**Kick-off: crop-spraying drone with thermal fogger**

A plant-protection contractor that flies and repairs its own machines wants one battery-electric multirotor for two jobs: spraying field crops, and fogging orchards and tall crops. Its crews work from pickups, two people to a machine.

Volume: 200 a year.

What it must do:
- Carry 10 kg of liquid in all (spray, fog liquid and any fuel), with a 10 l spray tank that one person can exchange without tools.
- Empty that tank in 6 minutes or less, and fog at 20 l/h or more.
- Fly at least 8 minutes when it takes off full and sprays the tank out, landing with a fifth of its charge left.
- Weigh no more than 25 kg with batteries and dry tanks.
- Have peak thrust of at least 1.6 times take-off weight. With one motor dead, enough thrust must remain to come down under control.

Size:
- Ready to fly, no more than 2.2 m across the rotor tips.
- For the road, it must fit a space 1.1 m square and 0.8 m high. Folding takes no tools, and nothing may come to rest against hot parts.

What it must fit:
- The contractor's battery packs: 12 cells, 44.4 V, 8 Ah, 25 C, 65 x 76 x 184 mm, 2.2 kg, on 150 A plugs. The number is open.

Use and environment:
- Field work at 0 to 40 °C in dust and spray drift, with a low-pressure wash every day.
- Rough landings are normal. The contractor must be able to change an arm, a leg or a nozzle with hand tools.

We have machining, sheet-metal, tube, welding and composite-cutting shops and an electronics line. Suppliers cover casting, forging, extrusion, plastics moulding and forming, springs, rubber and finishing.

---

**What the rotors must lift**

At the mass limit the take-off weight is 25 + 10 = 35 kg, or 343 N. A factor of 1.6 asks for 549 N. Six rotors of 100 N give 600 N.

Four larger rotors could lift as much, but with one dead, its opposite must be throttled back too, and half the thrust is gone. With six, stopping the opposite rotor leaves 400 N against 343 N. Eight of these 586 mm propellers, with the same 114 mm between tips, would need a span of 2.4 m. Six on a 700 mm radius span 1,986 mm.

The motors are direct-drive outrunners of 170 rpm/V, rated 1.5 N m and 3 N m peak, on two 698 bearings. At 48 A they give 9.55/170 x 48 = 2.7 N m, which I take for 100 N of thrust. I expect 21 to 23 kg dry with the aluminium frame. Hovering at 33 kg takes 54 N per rotor, so 1.46 N m. That is close to the rating.

**Arms that fold down**

Arms that swing sideways put the lift moment into an upright pin, and its wear shows as droop at the motor. I fold them down instead, about a level pin 26.5 mm under the tube's axis. Lift then presses the hinge faces together: 100 N x 349 mm = 35 N m, or about 780 N at the top of the faces, 45 mm above the pin. The latch on top holds only the arm's weight, and its jolt in a rough landing.

An unlatched arm must not drop on a hand. Disc springs load two friction linings with 1,200 N: 2 x 0.3 x 1,200 N x 5.3 mm = 3.8 N m, against about 3 N m of arm.

Folded, a pod's nose reaches 400 mm below the pin and stays 108 mm off the ground, which the legs must allow for. The front right arm would swing into the fog pipe, and the right arm's nozzle would stop close beside the engine's hot jacket, so their hinges have a heel that stops them at 72° instead of 90°.

The tubes are 30 x 1.2 in 6061-T6. At the socket's edge the bending is 100 N x 480 mm = 48 N m, and 48,000/752 = 64 MPa. Carbon tube would save some 0.3 kg over six arms. The mass limit doesn't need it, and aluminium can be pinched and riveted.

**A tank through the middle of the frame**

The liquid must sit on the centre line, or the trim shifts as it drains. The tank therefore drops through two 2 mm plates held 38 mm apart, and its shoulder rests on the upper one. The arm roots lie between the plates in split sockets. Two spring pawls snap over ledges at the tank's ends, and pulling their tails frees it.

Peak current is 6 x 48 = 288 A. One pack gives 25 x 8 = 200 A, so there are two, one on each side of the tank. Each feeds three motors: 144 A, plus 2 A for pump or regulator, through a 150 A plug.

**Spraying under the rotors**

Four nozzles hang below the two side rotors and the two front ones, in their downwash. A separate boom would be one more thing to fold. Size 015 nozzles pass about 0.59 l/min each at 3 bar, 2.4 l/min in all. The 5 l/min pump covers that, and 10 l take about 4.2 minutes.

**Making fog without the battery**

Heating 20 l/h, or 5.6 g/s, at about 0.8 kJ/g takes 4.5 kW, as much as hovering. An electric heater loses. A petrol pulse-jet has few moving parts and also blows the fog out.

It hangs on the right, 48 mm from the box with its pumps and electronics; both bottles lie on the left. The chamber runs at about 850 °C in 316 stainless, inside an air-cooled jacket. From its fixed point at the spider to the head's shoulder, the core is 506 mm long and grows about 6 mm. The head slides in the rear plate, with 7 mm free when cold. The dosing jets are near the fixed point and move less than 2 mm, in holes that leave 3 mm round them.

The spout unlatches, so that the mixing tube can be scraped clean.

**Processes for 200 a year**

- Plates and the fogger's box are laser-cut, and bent where needed: no tooling, and changes are cheap to make. The box is stainless against heat and chemicals.
- Hinges, mounts and hubs are milled from 6061. Their inside corners have radii or reliefs for the cutter.
- Arm sockets and rail clamps are sawn from extrusions, since their sections are constant.
- Legs, skids and rails are drawn tube, sawn and drilled in jigs.
- Blades (1,200 of each hand) and pod covers (1,200) are moulded in PA6-GF30. A blade of about 37 g pulls some 1,850 N at 6,000 rpm, or 27 MPa beside its eye, 13 x 5.3 mm in section. The blade's 50 N of thrust bends the root as well, and the eye is a notch. Its fatigue strength isn't shown: it has to be worked out with both, then proved in a spin test.
- Tank and bottles are rotationally moulded HDPE, 3 mm thick, with turned bosses welded on. Canopy and belly pan are vacuum-formed ASA.
- The chamber is spun, which gives cone and cylinder in one skin.

Motors, speed controllers, pumps, valves, nozzles, carburettor, flight controller and packs are bought.

**Wires and hoses across a fold**

The wires run inside the arm, 26.5 mm from the pin. Folding pulls 26.5 x √2 = 37.5 mm of them, and two loose turns in the inner tube give 45 mm. The spray hoses pass under the hinges. Supply and return wires run as pairs, and the compass sits in the tail, away from the battery link round the nose. The fogger's hoses are fuel-proof.

**Building and repairing it**

The landing gear goes on the lower plate, then boards and upper plate. Complete arms slide in between the plates and take four bolts each. Belly pan, fogger, bottles, battery bays, pump, canopy and tank follow.

To change an arm, take off the canopy and a hatch, pull its plug, its signal lead and its hose if it has one, and undo four bolts. Front and rear arms take longer: the belly pan covers some of their bolt heads, so the packs come out and the pan is lowered first. To change a leg, take off the canopy and draw the skid off by its two bolts. Then undo the leg's top flange, with an angled key between the plates, and its clamps and rail screws, and slide it off the ends of the rails. On the left the fuel bottle comes off first, with its cradle and rail clamps. On a front leg, the tie of the hose branch must be cut. A nozzle hangs on two screws.

**Check against the brief**

- Payload 10 kg: the thrust for it hangs on 100 N per rotor, which is to be tested. A full 10 l tank leaves no allowance for fog liquid or petrol, so the crew must split the load. The tank's filled volume is to be measured.
- Tank exchange without tools: to be tested. The pawls' tails are 430 mm apart and must be freed one end at a time, and the suction hose has to be released under the tank.
- Tank empty in 6 minutes: 4.2 by the nozzles' rating, met.
- Fog at 20 l/h: the dosing pump gives 25 l/h; the engine's 4.5 kW of heat and the fog quality are to be tested.
- Flight of 8 minutes: estimated 9.7 (12.8 Ah at 79 A, the mean of 100 A full and 58 A empty), to be tested.
- Dry mass 25 kg: 21 to 23 kg estimated, to be weighed.
- Thrust factor 1.6: 1.75 at the mass limit if each rotor gives its 100 N, to be tested.
- One motor dead: 400 N against 343 N, with the four motors well above their continuous torque on the way down; control is to be tested.
- Span 2.2 m: 1.99 m, met.
- Folded, 1.1 m square and 0.8 m high: about 1.0 x 0.91 m, 0.69 m high, with the blades turned back along the arms, met. No tools are needed. Nothing rests on hot parts. At 90° the right arm's nozzle would stop only 12 mm from the engine's jacket, and the engine would have to cool first. The 72° heel keeps it some 90 mm away, and adds 349 mm x cos 72° = 108 mm to the folded width.
- Battery packs: 65 x 184 mm on trays of 68 x 206 mm, where angle, gate and pad take 8.5 mm of the length, and 76 mm high with 147 mm up to the belly pan, met.
- Rough landings, 0 to 40 °C, dust and washing: to be tested, once the legs and latches have been worked out for a hard landing. The motors aren't sealed, and need sealed bearings and coated windings; the controllers are potted.
- Field repair with hand tools: met, but slow for legs and for the front and rear arms. Tubes riveted into hinges need a drill and a rivet tool.

Weak spots to be closed before release: motors near their continuous torque in a full hover, and above it at 35 kg (1.54 N m), so a type with a higher rating must be chosen; battery plugs at 146 of 150 A, whose heating must be measured and the controllers' current limit set by it; 316 near its heat limit in the chamber, where its life is to be tested, with 310 stainless as the way out; and no main fuse or stop button, so the battery plugs are the isolators. Both must be added. Each pack has its own protection, and disarming by radio stops the motors.

One more is a hazard to hands:
- A narrow margin on the fold brake if its linings get oily. Below a friction of 0.3 x 3/3.8 = 0.24 they no longer hold the arm, and it can drop on a hand: missed. The latch needs a second catch that stops a slipping arm until a hand lifts it off; its shape has to be worked out, and how it keeps clear of the latch and the fold.

The model you see next doesn't have this catch yet. It must be in before the machine is released for building.

design.py (build123d, millimetres) builds the pieces and their assembly, and ends with product, the parts list, where each made piece names the folder of its shop programs. Its other words: bodies: what moves as one, the first standing still; joins: how the copies of a body hold; joints: a tree, each at 0 in the pose drawn; stops: copies that meet at the end of a range; springs: their two ends; cables: drawn only; order: each copy with the way it comes from, and how far; show: about six seconds of the product at work; carries: the load of its use; yearly: how many are made in a year; spec: the ratings, loads, sizes and flows of such a product; drives: what moves each axis; tools: tool points with their payload; balances: it walks, flies, swims or balances. Part 1 of 5:

FILE: design.py
"""Six-rotor 10 l crop sprayer with arms that fold down, a drop-in tank, four nozzles and a pulse-jet fogger."""

import functools
import math

from build123d import *


# Airframe. An arm's x runs outward and its z = 0 is the tube's axis. Arm 0 points to the right.
ARM_Z = 535
ARM_COUNT = 6
SPRAY_ARMS = (0, 3, 4, 5)
MOTOR_R = 700
FOLD_R = 351
ROOT_R = 180
TUBE_D, TUBE_WALL = 30, 1.2
CLAMP_PLAY, SLIDE_PLAY = 0.05, 0.1
CLAMP_BORE = TUBE_D + CLAMP_PLAY
LEAD_IN = 0.5
M3_CLEAR, M4_CLEAR, M5_CLEAR, RIVET_HOLE = 3.4, 4.5, 5.5, 3.3

# Centre frame: two plates with the arm sockets between them
PLATE_T, PLATE_GAP = 2, 38
BAY_Z = ARM_Z - PLATE_GAP / 2
BELLY_Z = BAY_Z - PLATE_T
DECK_Z = BAY_Z + PLATE_GAP + PLATE_T
PLATE_CORNERS = [(222, 28, 6), (188, 62, 30), (182, 104, 30), (140, 182, 6), (90, 210, 6)]
TANK_WELL, DECK_WELL = (141, 311, 24), (144, 311, 24)
BOARD_WINDOW_X, BOARD_WINDOW = 125, (50, 110, 12)
HATCH, HATCH_GASKET_T, HATCH_GAP, CLINCH_HOLE = (72, 132, 10), 3, 2, 4.2
HATCH_SCREWS = [(x, y) for x in (-28, 28) for y in (-58, 58)] + [(x, 0) for x in (-31, 31)]
SOCKET_L, SOCKET_W, SOCKET_SPLIT = 40, 46, 1
SOCKET_BOLTS = [(x, y) for x in (8, 32) for y in (-19, 19)]
ROOT_PIN_X, ROOT_PIN_L = 10, 6
POST_D, POST_THREAD = 7, 8
SPACERS = [(sx * x, sy * y) for x, y in ((180, 54), (162, 110), (131, 82), (26, 180)) for sx in (1, -1) for sy in (1, -1)]  # three round each leg, two at each end of the tank
WALL_W, WALL_Y, WALL_POST, WALL_POST_X = 164, 208, 8, 74
WALL_POSTS = [(sx * WALL_POST_X, sy * (WALL_Y - WALL_POST / 2)) for sy in (-1, 1) for sx in (-1, 1)]
LOOM_HOLE, LOOM_X, LOOM_Y = 16, 103, -112
LEAD_HOLE, PAN_LEAD_HOLE, LEAD_X, LEAD_Y = 32, 30, 101, 112  # a battery plug passes
LOOM_HOLES, LEAD_HOLES = [(LOOM_X, LOOM_Y), (-LOOM_X, LOOM_Y)], [(LEAD_X, LEAD_Y), (-LEAD_X, LEAD_Y)]
CATCH_T, CATCH_W, CATCH_BEND, CATCH_PRELOAD, CATCH_TAIL_W, CATCH_TAIL_Y, WALL_NOTCH = 0.5, 30, 2, 2, 10, 158, (13, 4.5)
CATCH_LINE = [(176, -0.25), (156, -0.25), (148.7, -34.8), (216, -34.8), (216, -44)]  # from under the upper plate
CATCH_RIVETS = [(-8, 169), (8, 169)]

# Fold hinge: x = 0 is where the halves' faces meet
SLEEVE_D, SLEEVE_L = 34, 53
INNER_FLANGE, OUTER_FLANGE, FLANGE_W = 8, 7, 36
CABLE_BORE, CABLE_CHAMFER = 22, 1
BLEND_R, ROOT_FILLET = 6.2, 2.1
KEEL_W, KEEL_Z, EAR_Z, EAR_W = 12, -19, -24.5, 9
PINCH_Z, PINCH_SEAT = -20.5, 6.5
HINGE_PINCH_X, HINGE_RIVET_X = (26.5, 48.5), 28
SLIT, SLIT_SAW_D, SLIT_SAW_Z, HINGE_SLIT_X = 1.5, 32, -30, 25
PIVOT_Z, PIVOT_D, KNUCKLE_R, KNUCKLE_W, HEEL_L, FORK_W, FORK_PLAY, FORK_DEPTH = -26.5, 6, 7, 14, 9, 30, 0.3, 13
PIN_PLAY, PIN_HEAD, PIN_THREAD = 0.04, (9, 5.5), (5, 0.8, 8.5)
PIN_SOCKET, PIN_SOCKET_PILOT = (4, 2.5), (4.1, 3.5)  # across and deep, for an ISO 2936 key
BUSH_D, BUSH_PRESS, BUSH_BORE, BUSH_LEAD_IN, PLASTIC_PRESS = 8, 0.04, 6.05, 0.3, 0.08
LINING_T, BRAKE_T, BRAKE_BACK, BRAKE_EDGE, DISC_SPRINGS = 1, 2, 6, 11, (12.5, 1.5)  # the pivot's brake
FOLD_ANGLE, SHORT_FOLD_ANGLE = 90, 72
FULL_FOLD_ARMS, SHORT_FOLD_ARMS = (1, 2, 3, 4), (0, 5)  # the short ones fold down beside the engine and its fog pipe
PAD_Z, PAD_END, LUG_W, LUG_R = 18.5, 44, 20, 4.5
LATCH_X, CATCH_PIN_X, LATCH_Z, LATCH_PIN_D, LATCH_PIN_SEAT, LATCH_BORE = 22, -4, 23.5, 4, 3.98, 4.1
LATCH_W, LATCH_PLAY, THUMB_W, THUMB_X, TAIL_Z = 12, 0.4, 20, 40, 26.5
SPRING_X, SPRING_D, SPRING_WIRE, SPRING_SEAT_D, SPRING_Z, SPRING_L, SPRING_FREE = 36, 6, 0.7, 6.5, 16.5, 11.5, 14

# Motor mount: x = 0 is the rotor's axis
POD_D, POD_H, POD_FLOOR, POD_WALL, POD_DECK, POD_CABLE_BORE, POD_CABLE_Z = 74, 35, -9, 2.5, 4, 20, 2
POD_END, POD_NECK, POD_SHOULDER, POD_TUBE_STOP = -93, -72, -40, -46
POD_PINCH_X, POD_RIVET_X, POD_SLIT_X = (-88.5, -77.5), -82, -70
NECK_W, FIN_ROOT, FIN_GAP, FIN_GROOVES = 41, 17, 2.5, [-69 + 4.5 * i for i in range(6)]
NOSE_R, NOSE_W, NOSE_Z, NOSE_BEVEL = 50, 42, 12, 7
LAMP_W, LAMP_H = 32, 8
PHASE_HOLE_X, PHASE_HOLE_D = -27, 12
MOTOR_PCD, COVER_PCD = 35, 64  # four M4 on a 35 circle
COVER_T, COVER_LIP, COVER_H, COVER_BOWL = 2, 1.5, 11, (17, 27)
MOTOR_D, MOTOR_H, SHAFT_D, STATOR_D, STATOR_H, STATOR_Z, SLOTS, MAGNETS = 70, 28, 8, 62, 15, 7.5, 24, 28
BEARING_D, BEARING_W, BEARING_Z = 19, 6, (2, 17)  # bearing 698

# Propeller: z = 0 is the top of the motor's bell
PROPELLER_ANGLES = (86, 92, 90, 94, 88, 91)
BLADE_PIVOT, BLADE_ROOT_W, BLADE_ROOT_T, BLADE_BOLT_D, BLADE_BUSH, WASHER_T = 22, 22, 5.3, 6, (9, 5), 0.5
WAVE_GAP, WAVE_SEAT_D, WAVE_L = 0.1, 12, 1  # a wave spring, seated in the hub cap, gives each pivot its friction
HUB_D, HUB_T, HUB_ARM_W, HUB_POST, HUB_CAP_T = 32, 10, 18, (21, 14), 3
HUB_H = HUB_T + BLADE_ROOT_T + 2 * WASHER_T + WAVE_GAP
BLADE_Z, BOLT_SHOULDER, BOLT_THREAD = HUB_T + WASHER_T + BLADE_ROOT_T / 2, 12, 7
BOLT_SEAT_Z = HUB_H + HUB_CAP_T - BOLT_SHOULDER  # the shoulder stands in the hub, so that the thread takes no shear
HUB_SCREWS, HUB_SCREW_SEAT = [(x, y) for x in (-4.5, 4.5) for y in (-11, 11)], 4
HUB_CAP_SCREWS, HUB_PILOT, HUB_COUNTERBORE = [(-7, 0), (7, 0)], (SHAFT_D, 4), 6
# From the pivot, leading edge, trailing edge, pitch angle, thickness, and the lands of the two edges
BLADE_ROWS = [(12, 11, -11, 0, *[BLADE_ROOT_T] * 3), (23, 12, -14, 8, 4.5, 2.8, 2.2), (42, 16, -24, 18, 4.2, 1.6, 1), (68, 19, -32, 19, 4, 1.4, 0.9), (102, 20, -30, 16, 3.7, 1.3, 0.9), (146, 18, -24, 13, 3.2, 1.2, 0.9),
              (194, 15, -18, 11, 2.7, 1.1, 0.9), (238, 12, -13, 9, 2.2, 1, 0.9), (260, 10, -11, 8, 1.8, 1, 0.9), (271, 3, -9, 8, 1.3, 0.9, 0.9)]

# Nozzle stems and hoses
STEM_D, STEM_WALL, GLUE_PLAY = 18, 1.5, 0.1
STEM_SOCKET_D, STEM_SOCKET_L, STEM_FLANGE, STEM_FLARE, STEM_DEPTH = 23, 56, (30, 5), 3, 38
STEM_SOCKET_Z = POD_FLOOR - COVER_H - STEM_SOCKET_L
NOZZLE_Z, NOZZLE_SCREW_Z, NOZZLE_INLET_Z, NOZZLE_PORT_L, STEM_WASHER_T = -146, 6, 24, 14, 3
STEM_L = STEM_SOCKET_Z + STEM_DEPTH - NOZZLE_Z
STEM_SLOT, STEM_SLOT_Z = (40, 8), 46
HOSE_D, HOSE_TIES = 8, (270, 440, 515, 578)
REDUCER_AT, REDUCER_L = (655, -52), 40

# Landing gear. A leg's z runs up its axis from the skid.
SKID_X, SKID_L, SKID_SLEEVE_D, SKID_SLEEVE_L, SKID_SLEEVE_Y = 302, 480, 36, 140, 96
SKID_Z = SKID_SLEEVE_D / 2
LEG_D, THIN_WALL, LEG_LEAN, LEG_Y = 20, 1, 16, 80
LEG_SPAN = (BELLY_Z - SKID_Z) / math.cos(math.radians(LEG_LEAN))
BOSS_D, TEE_D, TEE_L, TEE_FLOOR, TEE_H, TEE_SLIT_L, LEG_RIVET = 25, 27, 30, 12, 42, 20, 20
LEG_FLANGE_D, LEG_FLANGE_Z, LEG_SOCKET_FLOOR, LEG_SOCKET_L, LEG_THREAD = 46, -12, 10, 46, 17
LEG_L = LEG_SPAN - TEE_FLOOR - LEG_SOCKET_FLOOR
LEG_SCREWS = [(x, y) for x in (-9, 9) for y in (-15, 15)]
RAIL_D, RAIL_Y, UPPER_RAIL_Z, LOWER_RAIL_Z = 18, 48, 330, 149
UPPER_RAIL_ENDS, LOWER_RAIL_ENDS = (-284, 226), (-278, 278)
CROSS_H, CROSS_W, CROSS_SCREW_Y, RAIL_PIN_SEAT, RAIL_PIN_THREAD = 29, 20, -17, 14, 9
RAIL_CLAMP_L, RAIL_CLAMP_TOP, RAIL_CLAMP_EAR, RAIL_CLAMP_SCREW, RAIL_CLAMP_END = 20, 13, 8, 14.5, 20
RAIL_SCREW_Y = RAIL_Y + RAIL_CLAMP_SCREW
TRAY_Z, FOGGER_Z = UPPER_RAIL_Z + RAIL_CLAMP_TOP, LOWER_RAIL_Z + RAIL_CLAMP_TOP

# Battery bays
BATTERY, BATTERY_X, STRAP_Y = (65, 184, 76), 111, 22
TRAY_W, TRAY_L = 68, 206
FOAM_PAD, PAD_HOLE_Y = (56, 100, 5), 22
ANGLE_T, ANGLE_H, ANGLE_FOOT, ANGLE_RIVET_X, ANGLE_RIVET_AT, ANGLE_NOTCH = 1.5, 22, 21, 26, 14, (20, 5)
GATE_H, GATE_LIFT, GATE_PAD = 88, 5, (44, 24, 5)
BATTERY_Y = ANGLE_T + PLATE_T + GATE_PAD[2] + (BATTERY[1] - TRAY_L) / 2

# Pump, flowmeter and valve hang under the left tray
SPACER_D, SPACER_BORE, SPACER_H, MANIFOLD_WEB, MANIFOLD_EAR = 10, 5, 25, 3, 12.5
PUMP_AT, PUMP_ROLL, PUMP_PORT = (-160, -105, 299), 22, 43
FLOWMETER_AT, VALVE_AT, MANIFOLD_AT = (-64, -105, 328), (-8, -105, 328), (-52, -112, TRAY_Z + PLATE_T + SPACER_H + MANIFOLD_WEB / 2)
SERVICE_Y, FOOT_PITCH, FLOWMETER_PORT = -72, 16, 26
BRANCH_UP_LEG, BRANCH_TURNS, BRANCH_FORK, FITTING_D = 374, (30, 180), 6.5, 14

# Canopy: half rings from the nose to the tail, from the rim up to the crown
SHELL_T = 1.5
CANOPY_CAGE = [
    [(0, -239, 516), (100, -239, 516), (133, -238, 516), (157, -223, 516), (175, -182, 516), (200, -110, 516), (214, -62, 516), (232, -32, 516), (236, 30, 516), (225, 128, 516), (203, 195, 516), (177, 245, 516), (110, 253, 516), (0, 253, 516)],
    [(0, -236, 552), (100, -236, 552), (130, -235, 552), (153, -220, 552), (171, -180, 552), (195, -109, 552), (208, -60, 552), (229, -31, 556), (233, 30, 556), (222, 127, 552), (200, 194, 552), (175, 243, 552), (109, 250, 552), (0, 250, 552)],
    [(0, -235, 570), (100, -235, 570), (127, -234, 570), (143, -217, 570), (157, -176, 571), (180, -107, 572), (194, -58, 573), (228, -28, 568), (232, 30, 568), (220, 126, 568), (198, 193, 568), (173, 241, 570), (108, 248, 570), (0, 248, 570)],
    [(0, -233, 579), (98, -233, 579), (123, -232, 579), (136, -214, 581), (149, -173, 583), (172, -105, 585), (186, -56, 586), (222, -26, 584), (227, 30, 585), (215, 124, 584), (193, 190, 583), (169, 237, 582), (106, 244, 582), (0, 244, 582)],
    [(0, -221, 584), (92, -221, 584), (114, -220, 584), (126, -205, 587), (139, -168, 591), (160, -102, 594), (172, -54, 595), (184, -24, 595), (186, 29, 595), (178, 114, 595), (160, 172, 592), (140, 212, 589), (98, 226, 590), (0, 228, 590)],
    [(0, -160, 607), (66, -160, 607), (84, -158, 606), (96, -148, 607), (106, -124, 610), (118, -78, 612), (124, -42, 613), (127, -18, 613), (127, 22, 614), (122, 84, 614), (112, 128, 613), (98, 156, 611), (70, 166, 611), (0, 168, 611)],
    [(0, -80, 621), (33, -80, 621), (42, -79, 621), (48, -74, 621), (53, -62, 621), (59, -39, 621), (62, -21, 621), (63, -9, 621), (63, 11, 621), (61, 42, 621), (56, 64, 621), (49, 78, 621), (35, 83, 621), (0, 84, 621)]]
CANOPY_RIM_Z, CANOPY_LIP_Z, CANOPY_LIP_X = 520, 546, 134
ARCH_D, ARCH_Z, ARCH_L = 48, 534, 130
CANOPY_OPENING = [(0, -168, 400), (77, -163, 28), (92, 0, 700), (84, 163, 28), (0, 168, 400), (-84, 163, 28), (-92, 0, 700), (-77, -163, 28)]
CANOPY_POSTS, DIMPLE_Z, DIMPLE_D = [(170, 95), (-170, 95), (55, 200), (-55, 200)], 592, 12
SHOULDER_GROOVE, SHOULDER_GROOVE_D = [(169, 66, 605), (150, 140, 601.5), (130, 212, 596)], 8
CANOPY_POST_L = DIMPLE_Z - SHELL_T - DECK_Z

# Hollow bodies: rows of height, half width, half length, corner, crown, narrowing to the front, rake
PAN_ROWS = [(430, 69, 154, 50, 2, 0, 0), (482, 73, 158, 50, 2, 0, 0), (497, 74, 159, 50, 2, 0, 0), (497, 86, 165, 54, 2, 0, 0), (497, 112, 168, 58, 2, 0, 0), (497, 122, 174, 62, 2, 0, 0), (505, 124, 176, 62, 2, 0, 0), (514, 125, 177, 62, 2, 0, 0)]
PAN_MOUTH_Z, PAN_FLOOR_Z, PAN_RIM_Z = 438, 497, 510
PAN_POSTS = [(sx * 103, sy * 84) for sx in (1, -1) for sy in (1, -1)]
PAN_POST_L = BELLY_Z - PAN_FLOOR_Z - SHELL_T
TANK_WALL = 3
TANK_ROWS = [(378, 22, 40, 11, 1, 0, 0), (384, 48, 132, 36, 2, 0, 0), (397, 64, 149, 50, 2, 0, 0), (420, 65, 150, 50, 2, 0, 0), (520, 68, 153, 52, 2, 0, 0), (530, 68, 153, 52, 2, 0, 0), (535, 68, 147, 52, 2, 0, 0), (548, 68, 147, 52, 2, 0, 0),
             (556, 68, 147, 52, 2, 0, 0), (556, 73, 153, 54, 2, 2, 0), (556, 81, 160, 58, 6, 5, 0), (570, 81, 160, 58, 6, 5, 0), (612, 81, 160, 58, 6, 6, 6), (629, 80, 159, 58, 6, 6, 8), (636, 60, 138, 46, 4, 5, 7), (642, 18, 24, 9, 1, 0, 0)]
LEDGE_Y, LEDGE_Z, LEDGE_R = 149, 518, 1.5  # a square step at each end, for the catches
HANDLE_D, HANDLE_BEND, HANDLE_LINE = 25, 26, [(-56, 620), (0, 678), (112, 678), (130, 620)]
HANDLE_FEET = [(-36, 640.7, 5, 38), (123, 642, -1, 26)]  # place, slope and length where the handle meets the top
THROAT_AT, THROAT_D = (-26.8, 636), 14  # inside the front foot
NECK_Y, NECK_D, NECK_TOP, NECK_L, NECK_MOUTH, COLLAR_D = -102, 64, 659, 45, 54, 76
NECK_PITCH, THREAD_H, THREAD_TIP, THREAD_FLANK, THREAD_PLAY, GROOVE_TIP, THREAD_Z = 5, 1.8, 1.4, 15, 0.5, 2, 3
OUTLET_BOSS, OUTLET_THREAD = (34, 14, 28), (20.955, 1.814, 14)  # across, high and pilot; G1/2
OUTLET_Z = TANK_ROWS[0][0] - OUTLET_BOSS[1]
CAP_D, CAP_H, CAP_T, CAP_RIBS, CAP_RELIEF, CAP_RELIEF_D, CAP_GASKET_T, VENT_D = 73, 23, 3, 8, 6, 68.8, 1.5, 6
AIR_HOLE_D, AIR_HOLE_R, AIR_HOLES, UMBRELLA_D = 2, 6.5, 3, 20
CAP_BORE = NECK_D + 2 * THREAD_PLAY
CAP_CHAMFER = (CAP_RELIEF_D - CAP_BORE) / 2
CAP_ROOT_D, CAP_Z = CAP_BORE + 2 * THREAD_H, NECK_TOP + 0.8 * CAP_GASKET_T + CAP_T - CAP_H
BOTTLE_W, FUEL_BOTTLE, FOG_BOTTLE = 98, (156, 76, -24), (300, 68, -108)  # length, height and the filler's place
FILLER_FLANGE, FILLER_H, FILLER_PILOT, FILLER_BORE, FILLER_THREAD = (40, 3), 18, 30, 24, (33, 2, 15)
SPIGOT_FROM_END, TAP_BOSS, TAP_THREAD, TAP_NECK, TAP_L = 30, (24, 10, 18), (10, 1.5, 13), (14.5, 12), 38
CRADLE_W, CRADLE_END, FUEL_CRADLE_FRONT, FUEL_STRAPS, FOG_STRAPS = 64, 70, -135, (-98, -74), (-48, 48)
FUEL_BOTTLE_AT = (-268, -102, TRAY_Z + PLATE_T + FOAM_PAD[2])
FOG_BOTTLE_AT = (-177, 10, FOGGER_Z + SPACER_H + PLATE_T + FOAM_PAD[2])

# Fogger box
BOX_W, BOX_L, BOX_H, BOX_Y, BOX_T, BOX_BEND, BOX_FLANGE, BOX_FLANGE_Z = 162, 298, 100, 62, 0.8, 1, 15, (16, 92)
BOX_FLOOR_L = BOX_L - 2 * (BOX_T + BOX_BEND + 1)
BOX_RIVETS, PLUG_RIVETS = [(-73, 29), (-73, 85), *[(73, z) for z in (29, 42, 66, 85)]], [(37, 30), (37, 66)]
BACK_RIVETS = [(-x, z) for x, z in BOX_RIVETS]
FLAME_SWITCH_AT, FLAME_SWITCH_PITCH = (-31, 66), 48
DOSING_PORTS, NIPPLE_D, END_HOLES, END_HOLE_D = [(44, 86), (3, 58)], 8, [(-8, 10), (70, 9)], 10
SIDE_HOLES, REAR_PORTS, SIDE_HOLE_D = [(-122, 25), (52, 25), (-90, 58)], [(-52, 61), (-5, 34), (35, 48), (35, 72)], 11
LID_SKIRT = 12
FOGGER_BOARD, FOGGER_BOARD_AT, FOGGER_BOARD_HOLES = (70, 50), (-40, -58), [(x, y) for x in (-31, 31) for y in (-21, 21)]
FOGGER_INLET, FLAME_INPUT, SWITCHED_OUTPUTS, OUTPUT_ROW = (-20, -17), (29, 11), (-20, -10, 0, 10, 20), 19
BOX_UNITS = {"dosing pump": (50, -62), "liquid valve": (-48, 52), "fuel valve": (-38, -122), "air pump": (14, 82), "coil": (52, 75)}
FILTER_AT, FILTER_Z, FILTER_D = (8, -34), 27, 16
FOG_HOSE_D, BARB_L = 5, 8  # every hose of the fogger is 5 x 3

# Engine: z runs backward along the jacket from its front plate
ENGINE_AT = (177, 30, 212)
JACKET_D, JACKET_L, JACKET_T, JACKET_SEAM, JACKET_PLATE_T = 96, 207, 0.6, 0.2, 1.5
AIR_SLOT, AIR_SLOT_R, AIR_SLOTS = (17, 9), 36, 8
RIM_HOLE_D, RIM_HOLE_R, RIM_HOLES = 3, 44.5, 24
CHAMBER_D, CHAMBER_T, CHAMBER_Z, CHAMBER_L, CHAMBER_CONE, CHAMBER_NOSE_D = 60, 1, 77, 100, 45, 30
HEAD_L, HEAD_STEP, HEAD_BORE, HEAD_FLOOR, HEAD_SPIGOT, INTAKE_D = 27, 4, 44, 6, 11, 20
HEAD_Z, HEAD_PLAY = CHAMBER_Z + CHAMBER_L + HEAD_L - HEAD_STEP, 0.6  # cold, the head stands off the rear plate by more than the core grows
PLUG_Z, PLUG_D, PLUG_LEAN, PLUG_SEAT_D, PLUG_SEAT_R, PLUG_HOLE = 185, 10, 45, 15, 28.5, 24
RESONATOR_D, RESONATOR_END, MIXING_L, SPIDER_Z, INSULATOR_T = 18, 20, 100, -306, 1.5
PIPE_D, PIPE_WALL, PIPE_IN, PIPE_L, CROSS_PIPE_L, SPOUT_L, ELBOW_R, PIPE_RISE = 45, 1, 6, 314, 138, 60, 57, 23
RESONATOR_L = CHAMBER_Z + 2 + PIPE_L - PIPE_IN
WELD_PLAY, CHAMBER_BEND = 0.2, 3
HEAD_STEP_D, HEAD_SPIGOT_D = CHAMBER_D - 2 * CHAMBER_T - WELD_PLAY, PIPE_D + WELD_PLAY - HEAD_PLAY
PIPE_VENT_D, PIPE_VENT_AT, PIPE_VENTS, DRAIN_D, DRAIN_AT = 8, 20, 10, 4, 10
MUFF_D, MUFF_L, MUFF_LAP = 48, 46, 20
JETS, JET_LEAN, JET_HOLE, JET_BOSS, JET_BOSS_PILOT = (40, 78), 60, 14, (11, 8), (8, 1.5)
JET_TIP, JET_STEM, JET_HEX, JET_BORE, JET_ORIFICE, JET_THREAD = (3.5, 13), (8, 8), (10, 4), 2.5, 1, (6, 1, 8)
UNION_THREAD, UNION_NUT_L, LINE_D, LINE_WALL, LINE_BEND, LINE_END = (8, 1, 7), 10, 4, 0.5, 12, 22
BRACKET_H, BRACKET_FOOT, BRACKET_SCREW_AT = 56, 18, 9
BRACKET_Z, BRACKET_SCREWS = (RAIL_SCREW_Y - BRACKET_SCREW_AT - ENGINE_AT[1], 150), [(BRACKET_SCREW_AT, y) for y in (-20, 20)]
RIB_T, RIB_SILL, RIB_POST, RIB_FLANGE = 1.5, 22, 18, (18, 80)

# Electronics
BATTERY_VOLTS, MOTOR_PEAK_AMPS, SPEED_CONTROLLER = 44.4, 48, (55, 20, 16)  # across, high, and its flat's distance from the axis
BOARD_T, STANDOFF_H, CONTROLLER_BASE = 1.6, 10, 2
POWER_BOARD, POWER_BOARD_X, POWER_BOARD_HOLES = (52, 140), 105, [(x, y) for x in (-21, 21) for y in (-45, 45)]
ARM_PLUGS = [(0, -52, -90), (8, 0, 0), (0, 52, 90)]
PLUG_PIN_X, PLUG_PITCH, PLUG_PIN_D = 2, 7.2, 2.7  # XT60
PLUS_PADS, MINUS_PADS, LAND_HOLE = [(-17, 28), (-17, -28)], [(-17, 8), (-17, -8)], 4.4
AUX_SOCKET, SIGNAL_SOCKET, ESC_SOCKETS = (14, -27), (16, 31), [(18, -60), (18, 15), (18, 60)]
CONTROLLER_AT, GNSS_AT, REGULATOR_AT, RECEIVER_AT = (0, -188), (0, 188), (148, -100), (-103, -142)

UP, DOWN, RIGHT, LEFT, BACK, FRONT = (0, 0, 1), (0, 0, -1), (1, 0, 0), (-1, 0, 0), (0, 1, 0), (0, -1, 0)
ON_BASE = (Align.CENTER, Align.CENTER, Align.MIN)


# ---------------------------------------------------------------- features that many pieces share

def aim(at, way):
    """The place at a point whose z points that way."""
    return Plane(origin=at, z_dir=way).location


def rod(at, way, d, length, mode=Mode.ADD):
    with Locations(aim(at, way)):
        Cylinder(d / 2, length, align=ON_BASE, mode=mode)


def hole(at, way, d, depth, lead_in=0.0):
    rod(at, way, d, depth, Mode.SUBTRACT)
    if lead_in:
        with Locations(aim(at, way)):
            Cone(d / 2 + lead_in, d / 2, lead_in, align=ON_BASE, mode=Mode.SUBTRACT)


def slab(xs, ys, zs, mode=Mode.ADD):
    with Locations((sum(xs) / 2, sum(ys) / 2, sum(zs) / 2)):
        Box(*(abs(b - a) for a, b in (xs, ys, zs)), mode=mode)


def across(width):
    return -width / 2, width / 2


def polar(radius, angle):
    return radius * math.cos(math.radians(angle)), radius * math.sin(math.radians(angle))


def four_on(circle):
    return [polar(circle / 2, 45 + 90 * i) for i in range(4)]


def both_sides(half):
    """Corners on the +x side, and their mirror images on the way back."""
    return half + [(-x, *rest) for x, *rest in reversed(half) if x]


def outline(corners):
    """A face through corners (x, y), rounded where they are (x, y, radius)."""
    points, edges, ends = [Vector(c[0], c[1]) for c in corners], [], []
    for i, corner in enumerate(corners):
        here, radius = points[i], corner[2] if len(corner) > 2 else 0
        back, on = (points[i - 1] - here).normalized(), (points[(i + 1) % len(points)] - here).normalized()
        half = math.radians(back.get_angle(on)) / 2
        ends.append((here + back * (radius / math.tan(half)), here + on * (radius / math.tan(half))))
        if radius:
            edges.append(Edge.make_three_point_arc(ends[i][0], here + (back + on).normalized() * (radius / math.sin(half) - radius), ends[i][1]))
    edges += [Edge.make_line(ends[i - 1][1], ends[i][0]) for i in range(len(ends)) if (ends[i - 1][1] - ends[i][0]).length > 1e-6]
    face = Face(Wire(edges))
    return face if face.normal_at().Z > 0 else -face


def strip(line, thickness, radius):
    """The section of a sheet whose middle follows a line, bent with that inner radius."""
    points, sides = [Vector(p) for p in line], {1: [], -1: []}
    ways = [(b - a).normalized() for a, b in zip(points, points[1:])]
    for point, before, after in zip(points, ways[:1] + ways, ways + ways[-1:]):
        mitre, turn = Vector(UP).cross(before + after) / (1 + before.dot(after)), before.cross(after).Z
        for side, corners in sides.items():
            corner = point + mitre * (side * thickness / 2)
            corners.append((corner.X, corner.Y, 0 if abs(turn) < 1e-9 else radius + thickness * (turn * side < 0)))
    return outline(sides[1] + sides[-1][::-1])


def turned(profile, place=Location(), mode=Mode.ADD):
    """Revolves corners (radius, z) about the z of a place."""
    revolve(place * (Plane.XZ * outline(profile)), Axis.Z.located(place), mode=mode)


def skin(cage, wall=0.0):
    """A smooth solid that rounds off a cage of half rings, mirrored about x = 0. With wall: the room inside it."""
    net = [[Vector(p) for p in both_sides(half)] for half in cage]
    count, last = len(net[0]), len(net) - 1

    def sunk(j, i):
        normals = [(net[b + 1][(a + 1) % count] - net[b][a]).cross(net[b + 1][a] - net[b][(a + 1) % count]).normalized() for b in (j - 1, j) if 0 <= b < last for a in (i - 1, i)]
        shift = Vector()
        for _ in range(8):
            shift += sum((n * (wall - n.dot(shift)) for n in normals), Vector()) / len(normals)
        return net[j][i] - shift * min(1, 1.4 * wall / (shift.length or 1))

    net = [[sunk(j, i) for i in range(count)] for j in range(last + 1)]
    for j in (0, last):
        level = sum(p.Z for p in net[j]) / count
        net[j] = [Vector(p.X, p.Y, level) for p in net[j]]
    spans = [[[(ring[i - 2] + ring[i - 1]) / 2, ring[i - 1], (ring[i - 1] + ring[i]) / 2] for i in range(count)] for ring in net]
    faces = [Face(Wire([Edge.make_bezier(*span) for span in spans[j]])) for j in (0, last)]
    for j in range(1, last):
        for below, here, above in zip(*spans[j - 1:j + 2]):
            low = below if j == 1 else [(a + b) / 2 for a, b in zip(below, here)]
            high = above if j == last - 1 else [(a + b) / 2 for a, b in zip(here, above)]
            faces.append(Face.make_bezier_surface([low, here, high]))
    return Solid(Shell(faces))


def oblong(rows):
    """The cage of a body whose sections are crowned rectangles."""
    return [[(x, y, z + rake * y / l) for x, y in ((0, -l - crown), (w - corner, -l), (w - taper, -l), (w - taper / 2, corner - l), (w + crown, 0), (w, l - corner), (w, l), (w - corner, l), (0, l + crown))]
            for z, w, l, corner, crown, taper, rake in rows]


def tube(d, wall, length):
    with BuildPart() as piece:
        with BuildSketch():
            Circle(d / 2)
            Circle(d / 2 - wall, mode=Mode.SUBTRACT)
        extrude(amount=length)
    return piece.part


def hexagon(flats, low, high):
    extrude(Plane.XY.offset(low) * outline([polar(flats / math.sqrt(3), 60 * i) for i in range(6)]), high - low)


def relief(size):
    """The groove between a male thread and its shoulder: across and wide."""
    d, pitch, _ = size
    return round(d - 1.4 * pitch, 1), max(1.5 * pitch, 1.5)


def stud(size, z, way=1):
    """The corners of a male thread, from its shoulder at z to its end."""
    (d, _, length), (root, width) = size, relief(size)
    return [(r, z + way * h) for r, h in ((root / 2, 0), (root / 2, width), (d / 2, width), (d / 2, length - LEAD_IN), (d / 2 - LEAD_IN, length))]


def post(length):
    """A round post, tapped M3 at both ends."""
    with BuildPart() as piece:
        Cylinder(POST_D / 2, length, align=ON_BASE)
        chamfer(piece.edges().filter_by(GeomType.CIRCLE), LEAD_IN)
        for z, way in ((0, UP), (length, DOWN)):
            hole((0, 0, z), way, 2.5, POST_THREAD + 2)
            hole((0, 0, z), way, 3, POST_THREAD)
    return piece.part


# ---------------------------------------------------------------- centre frame

def leg_place(sx, sy):
    return Pos(sx * SKID_X, sy * LEG_Y, SKID_Z) * Rot(0, 0, 0 if sx > 0 else 180) * Rot(0, -LEG_LEAN, 0)


def arm_place(k, radius=0.0):
    return Pos(0, 0, ARM_Z) * Rot(0, 0, 360 / ARM_COUNT * k) * Pos(radius, 0, 0)


def spot(place, x=0.0, y=0.0, z=0.0):
    """Where a point of a placed piece lies."""
    return tuple((place * Pos(x, y, z)).position)


def heading(place, way):
    """Where a direction of a placed piece points."""
    return tuple(((place * Pos(*way)).position - place.position).normalized())


ARMS = range(ARM_COUNT)
CORNERS = [(1, -1), (-1, 1), (-1, -1), (1, 1)]
LEG_TOP_X = SKID_X - LEG_SPAN * math.sin(math.radians(LEG_LEAN))
LEG_HOLES = [(sx * LEG_TOP_X + x, sy * LEG_Y + y) for sx, sy in CORNERS for x, y in LEG_SCREWS]
SOCKET_HOLES = [spot(arm_place(k, ROOT_R), x, y)[:2] for k in ARMS for x, y in SOCKET_BOLTS]
STANDOFF_HOLES = [(side * (POWER_BOARD_X + x), side * y) for side in (1, -1) for x, y in POWER_BOARD_HOLES]
HATCH_HOLES = [(side * BOARD_WINDOW_X + x, y) for side in (1, -1) for x, y in HATCH_SCREWS]
CATCH_HOLES = [(x, side * y) for side in (1, -1) for x, y in CATCH_RIVETS]


def centre_plate(well, own_holes):
    with BuildPart() as plate:
        with BuildSketch():
            add(outline(both_sides([(x, -y, r) for x, y, r in reversed(PLATE_CORNERS)] + PLATE_CORNERS)))
            RectangleRounded(*well, mode=Mode.SUBTRACT)
            with Locations(*SOCKET_HOLES, *SPACERS, *WALL_POSTS, *own_holes):
                Circle(M3_CLEAR / 2, mode=Mode.SUBTRACT)
        extrude(amount=PLATE_T)
    return plate.part


def make_lower_plate():
    with BuildPart() as plate:
        add(centre_plate(TANK_WELL, PAN_POSTS + STANDOFF_HOLES))
        for places, d in ((LEG_HOLES, M4_CLEAR), (LOOM_HOLES, LOOM_HOLE), (LEAD_HOLES, LEAD_HOLE)):
            with Locations(*places):
                Hole(d / 2)
    return plate.part


def make_upper_plate():
    with BuildPart() as plate:
        add(centre_plate(DECK_WELL, CANOPY_POSTS))
        with BuildSketch():
            with GridLocations(2 * BOARD_WINDOW_X, 0, 2, 1):
                RectangleRounded(*BOARD_WINDOW)
        extrude(amount=PLATE_T, mode=Mode.SUBTRACT)
        for places, d in ((CATCH_HOLES, RIVET_HOLE), (LOOM_HOLES, LOOM_HOLE), (HATCH_HOLES, CLINCH_HOLE)):
            with Locations(*places):
                Hole(d / 2)
    return plate.part


def hatch_plan():
    with BuildSketch() as plan:
        RectangleRounded(*HATCH)
        with Locations(*HATCH_SCREWS):
            Circle(M3_CLEAR / 2, mode=Mode.SUBTRACT)
    return plan.sketch


def make_hatch():
    """Keeps spilt liquid and wash water off a power board"""
    with BuildPart() as hatch:
        extrude(hatch_plan(), PLATE_T)
    return hatch.part


def make_hatch_gasket():
    with BuildPart() as gasket:
        extrude(hatch_plan(), HATCH_GASKET_T)
        with BuildSketch():
            RectangleRounded(*BOARD_WINDOW)
        extrude(amount=HATCH_GASKET_T, mode=Mode.SUBTRACT)
    return gasket.part


def make_socket_half():
    """The bolts draw a pair shut across their split. A pin in each enters the tube, and sets the arm's length and roll."""
    with BuildPart() as half:
        with BuildSketch(Plane.YZ):
            add(outline(both_sides([(SOCKET_W / 2, SOCKET_SPLIT / 2, 1), (SOCKET_W / 2, PLATE_GAP / 2, 1)])))
            Circle(TUBE_D / 2, mode=Mode.SUBTRACT)
        extrude(amount=SOCKET_L)
        with Locations(*SOCKET_BOLTS):
            Hole(M3_CLEAR / 2)
        with Locations((ROOT_PIN_X, 0)):
            Hole(LATCH_PIN_SEAT / 2)
    return half.part


def make_frame_spacer():
    return post(PLATE_GAP)


def make_canopy_post():
    return post(CANOPY_POST_L)


def make_pan_post():
    return post(PAN_POST_L)


def make_wall_post():
    with BuildPart() as piece:
        Box(WALL_POST, WALL_POST, PLATE_GAP)
        for side in (1, -1):
            hole((0, 0, side * PLATE_GAP / 2), (0, 0, -side), 2.5, POST_THREAD + 2)
            hole((0, 0, side * PLATE_GAP / 2), (0, 0, -side), 3, POST_THREAD)
        hole((0, -WALL_POST / 2, 0), BACK, 3, WALL_POST)
    return piece.part


def make_end_wall():
    with BuildPart() as wall:
        with BuildSketch():
            RectangleRounded(WALL_W, PLATE_GAP - 0.4, 2)
            with GridLocations(2 * WALL_POST_X, 0, 2, 1):
                Circle(M3_CLEAR / 2, mode=Mode.SUBTRACT)
            with Locations((0, -PLATE_GAP / 2)):  # for the tank catch's tail
                RectangleRounded(WALL_NOTCH[0], 2 * WALL_NOTCH[1], ROOT_FILLET, mode=Mode.SUBTRACT)
        extrude(amount=PLATE_T)
    return wall.part


def make_tank_catch():
    """A preloaded pawl: the tank pushes it aside going in, and then it swings in over the tank's ledge. Pulling its tail frees the tank"""
    with BuildPart() as catch:
        extrude(Plane.YZ * strip(CATCH_LINE, CATCH_T, CATCH_BEND), CATCH_W / 2, both=True)
        for side in (1, -1):
            slab((side * CATCH_TAIL_W / 2, side * CATCH_W), (CATCH_TAIL_Y, 2 * WALL_Y), (-2 * PLATE_GAP, -PLATE_GAP / 2), Mode.SUBTRACT)
        for x, y in CATCH_RIVETS:
            hole((x, y, 0), DOWN, RIVET_HOLE, CATCH_T)
    return catch.part


# ---------------------------------------------------------------- canopy, belly pan, tank and bottles

def canopy_body(wall=0.0):
    with BuildPart() as body:
        add(skin(CANOPY_CAGE, wall))
        with Locations(*[(x, y, DIMPLE_Z - wall) for x, y in CANOPY_POSTS]):
            Cone(DIMPLE_D / 2 + wall / 2, DIMPLE_D / 2 + wall / 2 + 15, 20, align=ON_BASE, mode=Mode.SUBTRACT)
        for side in (1, -1):
            groove = Edge.make_three_point_arc(*[(side * x, y, z) for x, y, z in SHOULDER_GROOVE])
            with BuildSketch(Plane(groove @ 0, z_dir=groove % 0)):
                Circle(SHOULDER_GROOVE_D / 2 + wall)
            sweep(path=groove, mode=Mode.SUBTRACT)
    return body.part


def make_canopy():
    with BuildPart() as canopy:
        add(canopy_body())
        add(canopy_body(SHELL_T), mode=Mode.SUBTRACT)
        with BuildPart(mode=Mode.SUBTRACT):
            slab(across(600), across(600), (CANOPY_RIM_Z - 20, CANOPY_RIM_Z))
            slab(across(2 * CANOPY_LIP_X), (-300, -ROOT_R), (CANOPY_RIM_Z, CANOPY_LIP_Z))
            for k in ARMS:
                rod(spot(arm_place(k, ROOT_R), z=ARCH_Z - ARM_Z), heading(arm_place(k), RIGHT), ARCH_D, ARCH_L)
        extrude(Plane.XY.offset(DECK_Z) * outline(CANOPY_OPENING), 80, mode=Mode.SUBTRACT)
        with Locations(*[(x, y, DIMPLE_Z) for x, y in CANOPY_POSTS]):
            Hole(M4_CLEAR / 2, 2 * SHELL_T)
    return canopy.part


def make_belly_pan():
    with BuildPart() as pan:
        add(skin(oblong(PAN_ROWS)))
        slab(across(400), across(400), (PAN_MOUTH_Z, PAN_RIM_Z), Mode.INTERSECT)
        add(skin(oblong(PAN_ROWS), SHELL_T), mode=Mode.SUBTRACT)
        for places, d in ((PAN_POSTS, M4_CLEAR), (LOOM_HOLES, LOOM_HOLE), (LEAD_HOLES, PAN_LEAD_HOLE)):
            with Locations(*[(x, y, PAN_FLOOR_Z) for x, y in places]):
                Hole(d / 2, 2 * SHELL_T)
    return pan.part


def thread_turn(d, tip, z):
    """One turn of a trapezoidal ridge whose crest is d across, starting at +y."""
    with BuildPart() as turn:
        depth = THREAD_H + 0.4
        foot = tip / 2 + depth * math.tan(math.radians(THREAD_FLANK))
        section = Plane.YZ * outline([(d / 2, z - tip / 2), (d / 2, z + tip / 2), (d / 2 - depth, z + foot), (d / 2 - depth, z - foot)])
        sweep(section, Pos(0, 0, z) * Rot(0, 0, 90) * Edge.make_helix(NECK_PITCH, NECK_PITCH, d / 2), is_frenet=True)
    return turn.part


def tank_body(wall=0.0):
    with BuildPart() as body:
        add(skin(oblong(TANK_ROWS), wall))
        for side in (1, -1):
            y, z = side * (LEDGE_Y - wall), LEDGE_Z - wall
            extrude(Plane.YZ * outline([(y, z, LEDGE_R + wall), (y + side * 12, z), (y + side * 12, z + 26), (y, z + 26)]), TANK_WELL[0] / 2, both=True, mode=Mode.SUBTRACT)
        with BuildLine(Plane.YZ) as grip:
            FilletPolyline(*HANDLE_LINE, radius=HANDLE_BEND)
        with BuildSketch(Plane(grip.wire() @ 0, x_dir=RIGHT, z_dir=grip.wire() % 0)):
            Circle(HANDLE_D / 2 - wall)
        sweep(path=grip.wire())
        neck, collar, step = NECK_D / 2 - wall, COLLAR_D / 2 - wall, CAP_Z - LEAD_IN - wall
        turned([(0, NECK_TOP - NECK_L), (collar, NECK_TOP - NECK_L), (collar, step, wall / 2), (neck, step, wall), (neck, NECK_TOP - wall, wall / 2), (0, NECK_TOP - wall)], Pos(0, NECK_Y, 0))
        if not wall:
            with Locations((0, NECK_Y, CAP_Z), (0, NECK_Y, CAP_Z + NECK_PITCH)):
                add(thread_turn(NECK_D + 2 * THREAD_H, THREAD_TIP, THREAD_Z))
    return body.part


def make_tank():
    with BuildPart() as tank:
        add(tank_body())
        with BuildPart(mode=Mode.SUBTRACT) as hollow:
            add(tank_body(TANK_WALL))
            collar = hollow.faces().filter_by(GeomType.CYLINDER).filter_by(lambda face: abs(face.bounding_box().size.Y - COLLAR_D + 2 * TANK_WALL) < 0.1)[0]
            fillet(collar.edges().filter_by(GeomType.BSPLINE), TANK_WALL / 2)
            rod((0, NECK_Y, NECK_TOP), DOWN, NECK_MOUTH, 2 * TANK_WALL)
            rod((0, 0, TANK_ROWS[0][0]), UP, OUTLET_BOSS[2], 2 * TANK_WALL)
            for y, z, slope, length in HANDLE_FEET:  # the wall stays even round the handle's feet
                for depth, inset in ((1.5 * TANK_WALL, 0), (0, 1.5 * TANK_WALL)):
                    with BuildSketch(Pos(0, y, z) * Rot(slope, 0, 0) * Pos(0, 0, -depth)):
                        Ellipse(HANDLE_D / 2 - inset, length / 2 - inset)
                loft()
            rod((0, *THROAT_AT), UP, THROAT_D, 3 * TANK_WALL)
    return tank.part


def cap_moulding():
    """z = 0 is the rim."""
    with BuildPart() as cap:
        turned([(0, 0), (CAP_D / 2 + 2, 0), (CAP_D / 2 + 1.9, 2.5), (CAP_D / 2, 2.5), (CAP_D / 2 - 0.7, CAP_H, 3), (0, CAP_H)])
        with PolarLocations(CAP_D / 2 - 0.8, CAP_RIBS, 180 / CAP_RIBS):
            Cone(2.4, 1.8, CAP_H - 3.5, align=ON_BASE)
        Cone(CAP_BORE / 2 + 0.2, CAP_BORE / 2, CAP_H - CAP_T, align=ON_BASE, mode=Mode.SUBTRACT)
        hole((0, 0, 0), UP, CAP_BORE, CAP_CHAMFER, CAP_CHAMFER)
        Hole(VENT_D / 2)
        with PolarLocations(AIR_HOLE_R, AIR_HOLES):
            Hole(AIR_HOLE_D / 2)
    return cap.part


GROOVE_Z = THREAD_Z + (GROOVE_TIP - THREAD_TIP) / 2


def make_tank_cap():
    """The thread, chamfered at both ends, runs out into a relief, which holds the gasket"""
    with BuildPart() as cap:
        add(cap_moulding())
        for turn in range(-1, 3):
            add(thread_turn(CAP_ROOT_D, GROOVE_TIP, GROOVE_Z + turn * NECK_PITCH), mode=Mode.SUBTRACT)
        r, floor = CAP_RELIEF_D / 2, CAP_H - CAP_T
        turned([(0, floor), (r, floor), (r, floor - CAP_RELIEF), (r - CAP_CHAMFER, floor - CAP_RELIEF - CAP_CHAMFER), (0, floor - CAP_RELIEF - CAP_CHAMFER)], mode=Mode.SUBTRACT)
    return cap.part


def make_cap_gasket():
    return tube(CAP_RELIEF_D, (CAP_RELIEF_D - NECK_MOUTH) / 2, CAP_GASKET_T)


def bottle_body(length, height, wall=0.0):
    rings = ((0, 28, 16, 12), (0, 1, 1, 40), (height / 2, 0, 0, 40), (height, 1, 1, 40), (height, 28, 16, 12))
    with BuildPart() as body:
        add(skin(oblong([(z, BOTTLE_W / 2 - side, length / 2 - end, corner, 0, 0, 0) for z, side, end, corner in rings]), wall))
    return body.part


def bottle_ports(length, height, filler_y):
    return [((0, filler_y, height), DOWN, FILLER_PILOT), ((0, SPIGOT_FROM_END - length / 2, 0), UP, TAP_BOSS[2])]


def bottle(length, height, filler_y):
    with BuildPart() as piece:
        add(bottle_body(length, height))
        add(bottle_body(length, height, TANK_WALL), mode=Mode.SUBTRACT)
        for opening in bottle_ports(length, height, filler_y):
            hole(*opening, 2 * TANK_WALL)
    return piece.part


def make_fuel_bottle():
    return bottle(*FUEL_BOTTLE)


def make_fog_bottle():
    """Its filler lies behind the legs, in the open."""
    return bottle(*FOG_BOTTLE)


def weld_boss(d, height, pilot_d, pilot_l, bore):
    """A tapped boss; z = 0 lies on the wall that it is welded to."""
    with BuildPart() as boss:
        turned([(bore / 2, -pilot_l), (pilot_d / 2, -pilot_l), (pilot_d / 2, 0), (d / 2, 0), (d / 2, height), (bore / 2, height)])
    return boss.part


def make_outlet_boss():
    return weld_boss(*OUTLET_BOSS, TANK_WALL, OUTLET_THREAD[0])


def make_tap_boss():
    return weld_boss(*TAP_BOSS, TANK_WALL, TAP_THREAD[0])


def make_filler_neck():
    """z = 0 lies on the bottle."""
    with BuildPart() as neck:
        r, (flange_d, flange_h) = FILLER_BORE / 2, FILLER_FLANGE
        turned([(r, -TANK_WALL), (FILLER_PILOT / 2, -TANK_WALL), (FILLER_PILOT / 2, 0), (flange_d / 2, 0), (flange_d / 2, flange_h), *stud(FILLER_THREAD, flange_h), (r, FILLER_H)])
    return neck.part


# ---------------------------------------------------------------- arms and fold hinges

INNER_TUBE_L = FOLD_R - INNER_FLANGE - ROOT_R
OUTER_TUBE_R = FOLD_R + OUTER_FLANGE
OUTER_TUBE_L = MOTOR_R + POD_TUBE_STOP - OUTER_TUBE_R


def cross_hole(z, d=RIVET_HOLE, ways=(FRONT, BACK)):
    return [(z, way, d) for way in ways]


INNER_TUBE_HOLES = cross_hole(ROOT_PIN_X, LATCH_BORE, (LEFT, RIGHT)) + cross_hole(FOLD_R - HINGE_RIVET_X - ROOT_R)
OUTER_TUBE_HOLES = cross_hole(HINGE_RIVET_X - OUTER_FLANGE) + cross_hole(MOTOR_R + POD_RIVET_X - OUTER_TUBE_R, ways=[LEFT])


def drilled_tube(d, wall, length, holes):
    with BuildPart() as piece:
        add(tube(d, wall, length))
        for z, way, size in holes:
            hole((0, 0, z), way, size, d)
    return piece.part


def make_inner_tube():
    return drilled_tube(TUBE_D, TUBE_WALL, INNER_TUBE_L, INNER_TUBE_HOLES)


def make_outer_tube():
    return drilled_tube(TUBE_D, TUBE_WALL, OUTER_TUBE_L, OUTER_TUBE_HOLES)


def sleeve_section(rib_top=0.0):
    """A sleeve with the keel for its pinch screws, and a rib on top if one is asked for."""
    with BuildSketch() as section:
        Circle(SLEEVE_D / 2)
        Rectangle(KEEL_W, -EAR_Z, align=(Align.CENTER, Align.MAX))
        if rib_top:
            Rectangle(LUG_W, rib_top, align=(Align.CENTER, Align.MIN))
        fillet([v for v in section.vertices() if abs(math.hypot(v.X, v.Y) - SLEEVE_D / 2) < 0.01 and abs(v.Y) > 1], BLEND_R)
    return section.sketch


def flange_section(knuckle_w):
    return outline(both_sides([(knuckle_w / 2, PIVOT_Z - FORK_DEPTH), (knuckle_w / 2, KEEL_Z), (FLANGE_W / 2, KEEL_Z), (FLANGE_W / 2, 9, 10), (LUG_W / 2, 17, BLEND_R), (LUG_W / 2, 30)]))


def keel_side(side):
    """The underside of a hinge half, from the tube's end over both ears."""
    near, far = HINGE_PINCH_X
    corners = [(SLEEVE_L, EAR_Z, 3), (far - EAR_W / 2, EAR_Z, 3), (far - EAR_W / 2, KEEL_Z, ROOT_FILLET), (near + EAR_W / 2, KEEL_Z, ROOT_FILLET),
               (near + EAR_W / 2, EAR_Z, 3), (near - EAR_W / 2, EAR_Z, 3), (near - EAR_W / 2, KEEL_Z, ROOT_FILLET)]
    return [(side * x, z, r) for x, z, r in corners]

def tube_clamp(mouth, stop, slit_end, screws, cable_bore=CABLE_BORE, cable_z=0):
    """Bores a sleeve for the arm tube, slits its keel, and drills the pinch screws across the slit."""
    inward = math.copysign(1, stop - mouth)
    hole((mouth, 0, 0), (inward, 0, 0), CLAMP_BORE, abs(stop - mouth), LEAD_IN)
    hole((stop, 0, cable_z), (inward, 0, 0), cable_bore, 16)
    slab((mouth, slit_end), across(SLIT), (SLIT_SAW_Z, SLIT_SAW_Z + SLIT_SAW_D / 2), Mode.SUBTRACT)
    hole((slit_end, -SLIT / 2, SLIT_SAW_Z), BACK, SLIT_SAW_D, SLIT)
    for x in screws:
        hole((x, 0, PINCH_Z), FRONT, 3, KEEL_W)
        hole((x, 0, PINCH_Z), BACK, M3_CLEAR, KEEL_W)
        hole((x, KEEL_W / 2, PINCH_Z), BACK, PINCH_SEAT, KEEL_W)


CHEEK_Y = KNUCKLE_W / 2 + LINING_T
FORK_GAP, BRAKE_RECESS_Y = (-CHEEK_Y - FORK_PLAY, CHEEK_Y), -CHEEK_Y - BRAKE_T - FORK_PLAY
FORK_RELIEFS = (BRAKE_RECESS_Y + ROOT_FILLET, CHEEK_Y - ROOT_FILLET)


def make_inner_hinge():
    """The pin's head slides in one cheek, where a recess keeps the brake plate from turning; its nut draws the knuckle against the other."""
    with BuildPart() as hinge:
        extrude(Plane.YZ.offset(-SLEEVE_L) * sleeve_section(), SLEEVE_L - INNER_FLANGE)
        extrude(Plane.YZ * flange_section(FORK_W), INNER_FLANGE, both=True)
        lug = [(0, LATCH_Z + 4, 4), (-INNER_FLANGE, LATCH_Z + 4, 4), (-INNER_FLANGE, PAD_Z), (-SLEEVE_L, PAD_Z)]
        fork = [(-INNER_FLANGE, KEEL_Z, ROOT_FILLET), (-INNER_FLANGE, PIVOT_Z - KNUCKLE_R, 3), (KNUCKLE_R, PIVOT_Z - KNUCKLE_R, KNUCKLE_R), (KNUCKLE_R, PIVOT_Z + KNUCKLE_R, KNUCKLE_R), (0, PIVOT_Z + KNUCKLE_R)]
        extrude(Plane.XZ * outline(lug + keel_side(-1) + fork), FLANGE_W, both=True, mode=Mode.INTERSECT)
        slab((-FORK_DEPTH, KNUCKLE_R), FORK_GAP, (-40, KEEL_Z), Mode.SUBTRACT)
        slab((-BRAKE_BACK, KNUCKLE_R), (BRAKE_RECESS_Y, 0), (-40, KEEL_Z), Mode.SUBTRACT)
        for y in FORK_RELIEFS:
            hole((-FORK_DEPTH, y, KEEL_Z), RIGHT, 2 * ROOT_FILLET, 2 * FORK_DEPTH)  # corner reliefs
        hole((0, 0, PIVOT_Z), FRONT, PIN_HEAD[0], FORK_W)
        slab((-INNER_FLANGE, 0), across(LATCH_W + LATCH_PLAY), (PAD_Z, 40), Mode.SUBTRACT)
        tube_clamp(-SLEEVE_L, -INNER_FLANGE, -HINGE_SLIT_X, [-x for x in HINGE_PINCH_X])
        hole((0, 0, 0), LEFT, CABLE_BORE, INNER_FLANGE, CABLE_CHAMFER)
        for x, z, d in ((0, PIVOT_Z, PIVOT_D), (CATCH_PIN_X, LATCH_Z, LATCH_PIN_SEAT), (-HINGE_RIVET_X, 0, RIVET_HOLE)):
            hole((x, -FLANGE_W / 2, z), BACK, d, FLANGE_W)
    return hinge.part


def knuckle_side(fold):
    """A round knuckle with a heel, whose flat meets the floor of the fork when the arm has folded so far."""
    floor = KEEL_Z - PIVOT_Z
    reach, angle = math.hypot(floor, HEEL_L), 90 + fold + math.degrees(math.atan2(HEEL_L, floor))
    wrap = math.radians(360 - angle) - math.acos(KNUCKLE_R / reach)
    back = (KNUCKLE_R * math.cos(math.radians(fold)) - floor) / math.sin(math.radians(fold))
    corners = [(KNUCKLE_R, -KNUCKLE_R * math.tan(wrap / 2), KNUCKLE_R), polar(reach, angle), (back, KNUCKLE_R, KNUCKLE_R), (0, KNUCKLE_R)]
    return [(x, PIVOT_Z + z, *radius) for x, z, *radius in corners]


def outer_hinge(fold):
    with BuildPart() as hinge:
        extrude(Plane.YZ.offset(PAD_END) * sleeve_section(), SLEEVE_L - PAD_END)
        extrude(Plane.YZ.offset(OUTER_FLANGE) * sleeve_section(30), PAD_END - OUTER_FLANGE)
        extrude(Plane.YZ.offset(-FORK_DEPTH) * flange_section(KNUCKLE_W), OUTER_FLANGE + FORK_DEPTH)
        lug = [(0, PAD_Z), (LATCH_X - LUG_R, PAD_Z, ROOT_FILLET), (LATCH_X - LUG_R, LATCH_Z + LUG_R, LUG_R), (LATCH_X + LUG_R, LATCH_Z + LUG_R, LUG_R), (LATCH_X + LUG_R, PAD_Z), (SLEEVE_L, PAD_Z)]
        knuckle = [(OUTER_FLANGE, KEEL_Z, ROOT_FILLET), *knuckle_side(fold)]
        extrude(Plane.XZ * outline(lug + keel_side(1) + knuckle), FLANGE_W, both=True, mode=Mode.INTERSECT)
        for y in across(KNUCKLE_W + 2 * ROOT_FILLET):
            hole((0, y, KEEL_Z), RIGHT, 2 * ROOT_FILLET, OUTER_FLANGE)  # corner reliefs
        slab((0, PAD_END), across(LATCH_W + LATCH_PLAY), (PAD_Z, 40), Mode.SUBTRACT)
        hole((SPRING_X, 0, SPRING_Z), UP, SPRING_SEAT_D, 5)
        tube_clamp(SLEEVE_L, OUTER_FLANGE, HINGE_SLIT_X, HINGE_PINCH_X)
        hole((0, 0, 0), RIGHT, CABLE_BORE, OUTER_FLANGE, CABLE_CHAMFER)
        for x, z, d in ((0, PIVOT_Z, BUSH_D), (LATCH_X, LATCH_Z, LATCH_PIN_SEAT), (HINGE_RIVET_X, 0, RIVET_HOLE)):
            hole((x, -FLANGE_W / 2, z), BACK, d, FLANGE_W)
    return hinge.part


def make_outer_hinge():
    return outer_hinge(FOLD_ANGLE)


def make_short_fold_hinge():
    """Stops the right arm well short of the engine's hot jacket, and the front right arm well short of the fog pipe"""
    return outer_hinge(SHORT_FOLD_ANGLE)


def make_latch():
    """A rocker: its ramp rides over the catch pin as the arm comes up, and the thumb pad lifts the hook."""
    with BuildPart() as latch:
        r = LATCH_PIN_D / 2
        hook = [(2, 19.5, 1), (CATCH_PIN_X + r, LATCH_Z + r, r), (CATCH_PIN_X - r, LATCH_Z + r, r), (CATCH_PIN_X - r, 19.5), (-7.5, 19.5), (-15.5, 27.5, 1.5), (-14, 31, 2)]
        head = [(-3.5, 31, 3), (1, 39, 9), (16, 39, 9), (22, 30, 3)]
        tail = [(38, 30, 6), (46, 32, 4), (55, 29, 1), (55, TAIL_Z, 1), (27.5, TAIL_Z, ROOT_FILLET), (25.5, 19.5, 4)]
        extrude(Plane.XZ * outline(hook + head + tail), THUMB_W / 2, both=True)
        for side in (1, -1):
            slab((-20, THUMB_X), (side * LATCH_W / 2, side * THUMB_W), (0, 50), Mode.SUBTRACT)
        hole((LATCH_X, -LATCH_W / 2, LATCH_Z), BACK, LATCH_BORE, LATCH_W)
        hole((SPRING_X, 0, SPRING_Z + SPRING_L), DOWN, SPRING_SEAT_D, 5)
    return latch.part


def make_latch_spring():
    return tube(SPRING_D, SPRING_WIRE, SPRING_L)


PIN_SHANK_L = BRAKE_T + CHEEK_Y + FORK_W / 2 + 1


def make_hinge_pin():
    """z = 0 bears on the brake plate. The shank ends inside the disc springs, short of the nut; a key in the sunk head holds the pin while the nut is set."""
    with BuildPart() as pin:
        r, head = (PIVOT_D - PIN_PLAY) / 2, (PIN_HEAD[0] - PIN_PLAY) / 2
        turned([(0, -PIN_HEAD[1]), (head, -PIN_HEAD[1]), (head, 0), (r, 0), (r, PIN_SHANK_L - LEAD_IN), (PIN_THREAD[0] / 2, PIN_SHANK_L), *stud(PIN_THREAD, PIN_SHANK_L), (0, PIN_SHANK_L + PIN_THREAD[2])])
        hole((0, 0, -PIN_HEAD[1]), UP, *PIN_SOCKET_PILOT)
        with BuildSketch(Plane.XY.offset(-PIN_HEAD[1])):
            RegularPolygon(PIN_SOCKET[0] / 2, 6, major_radius=False)
        extrude(amount=PIN_SOCKET[1], mode=Mode.SUBTRACT)
    return pin.part


def pivot_washer(d, thickness):
    return tube(d, (d - PIVOT_D) / 2 - SLIDE_PLAY, thickness)
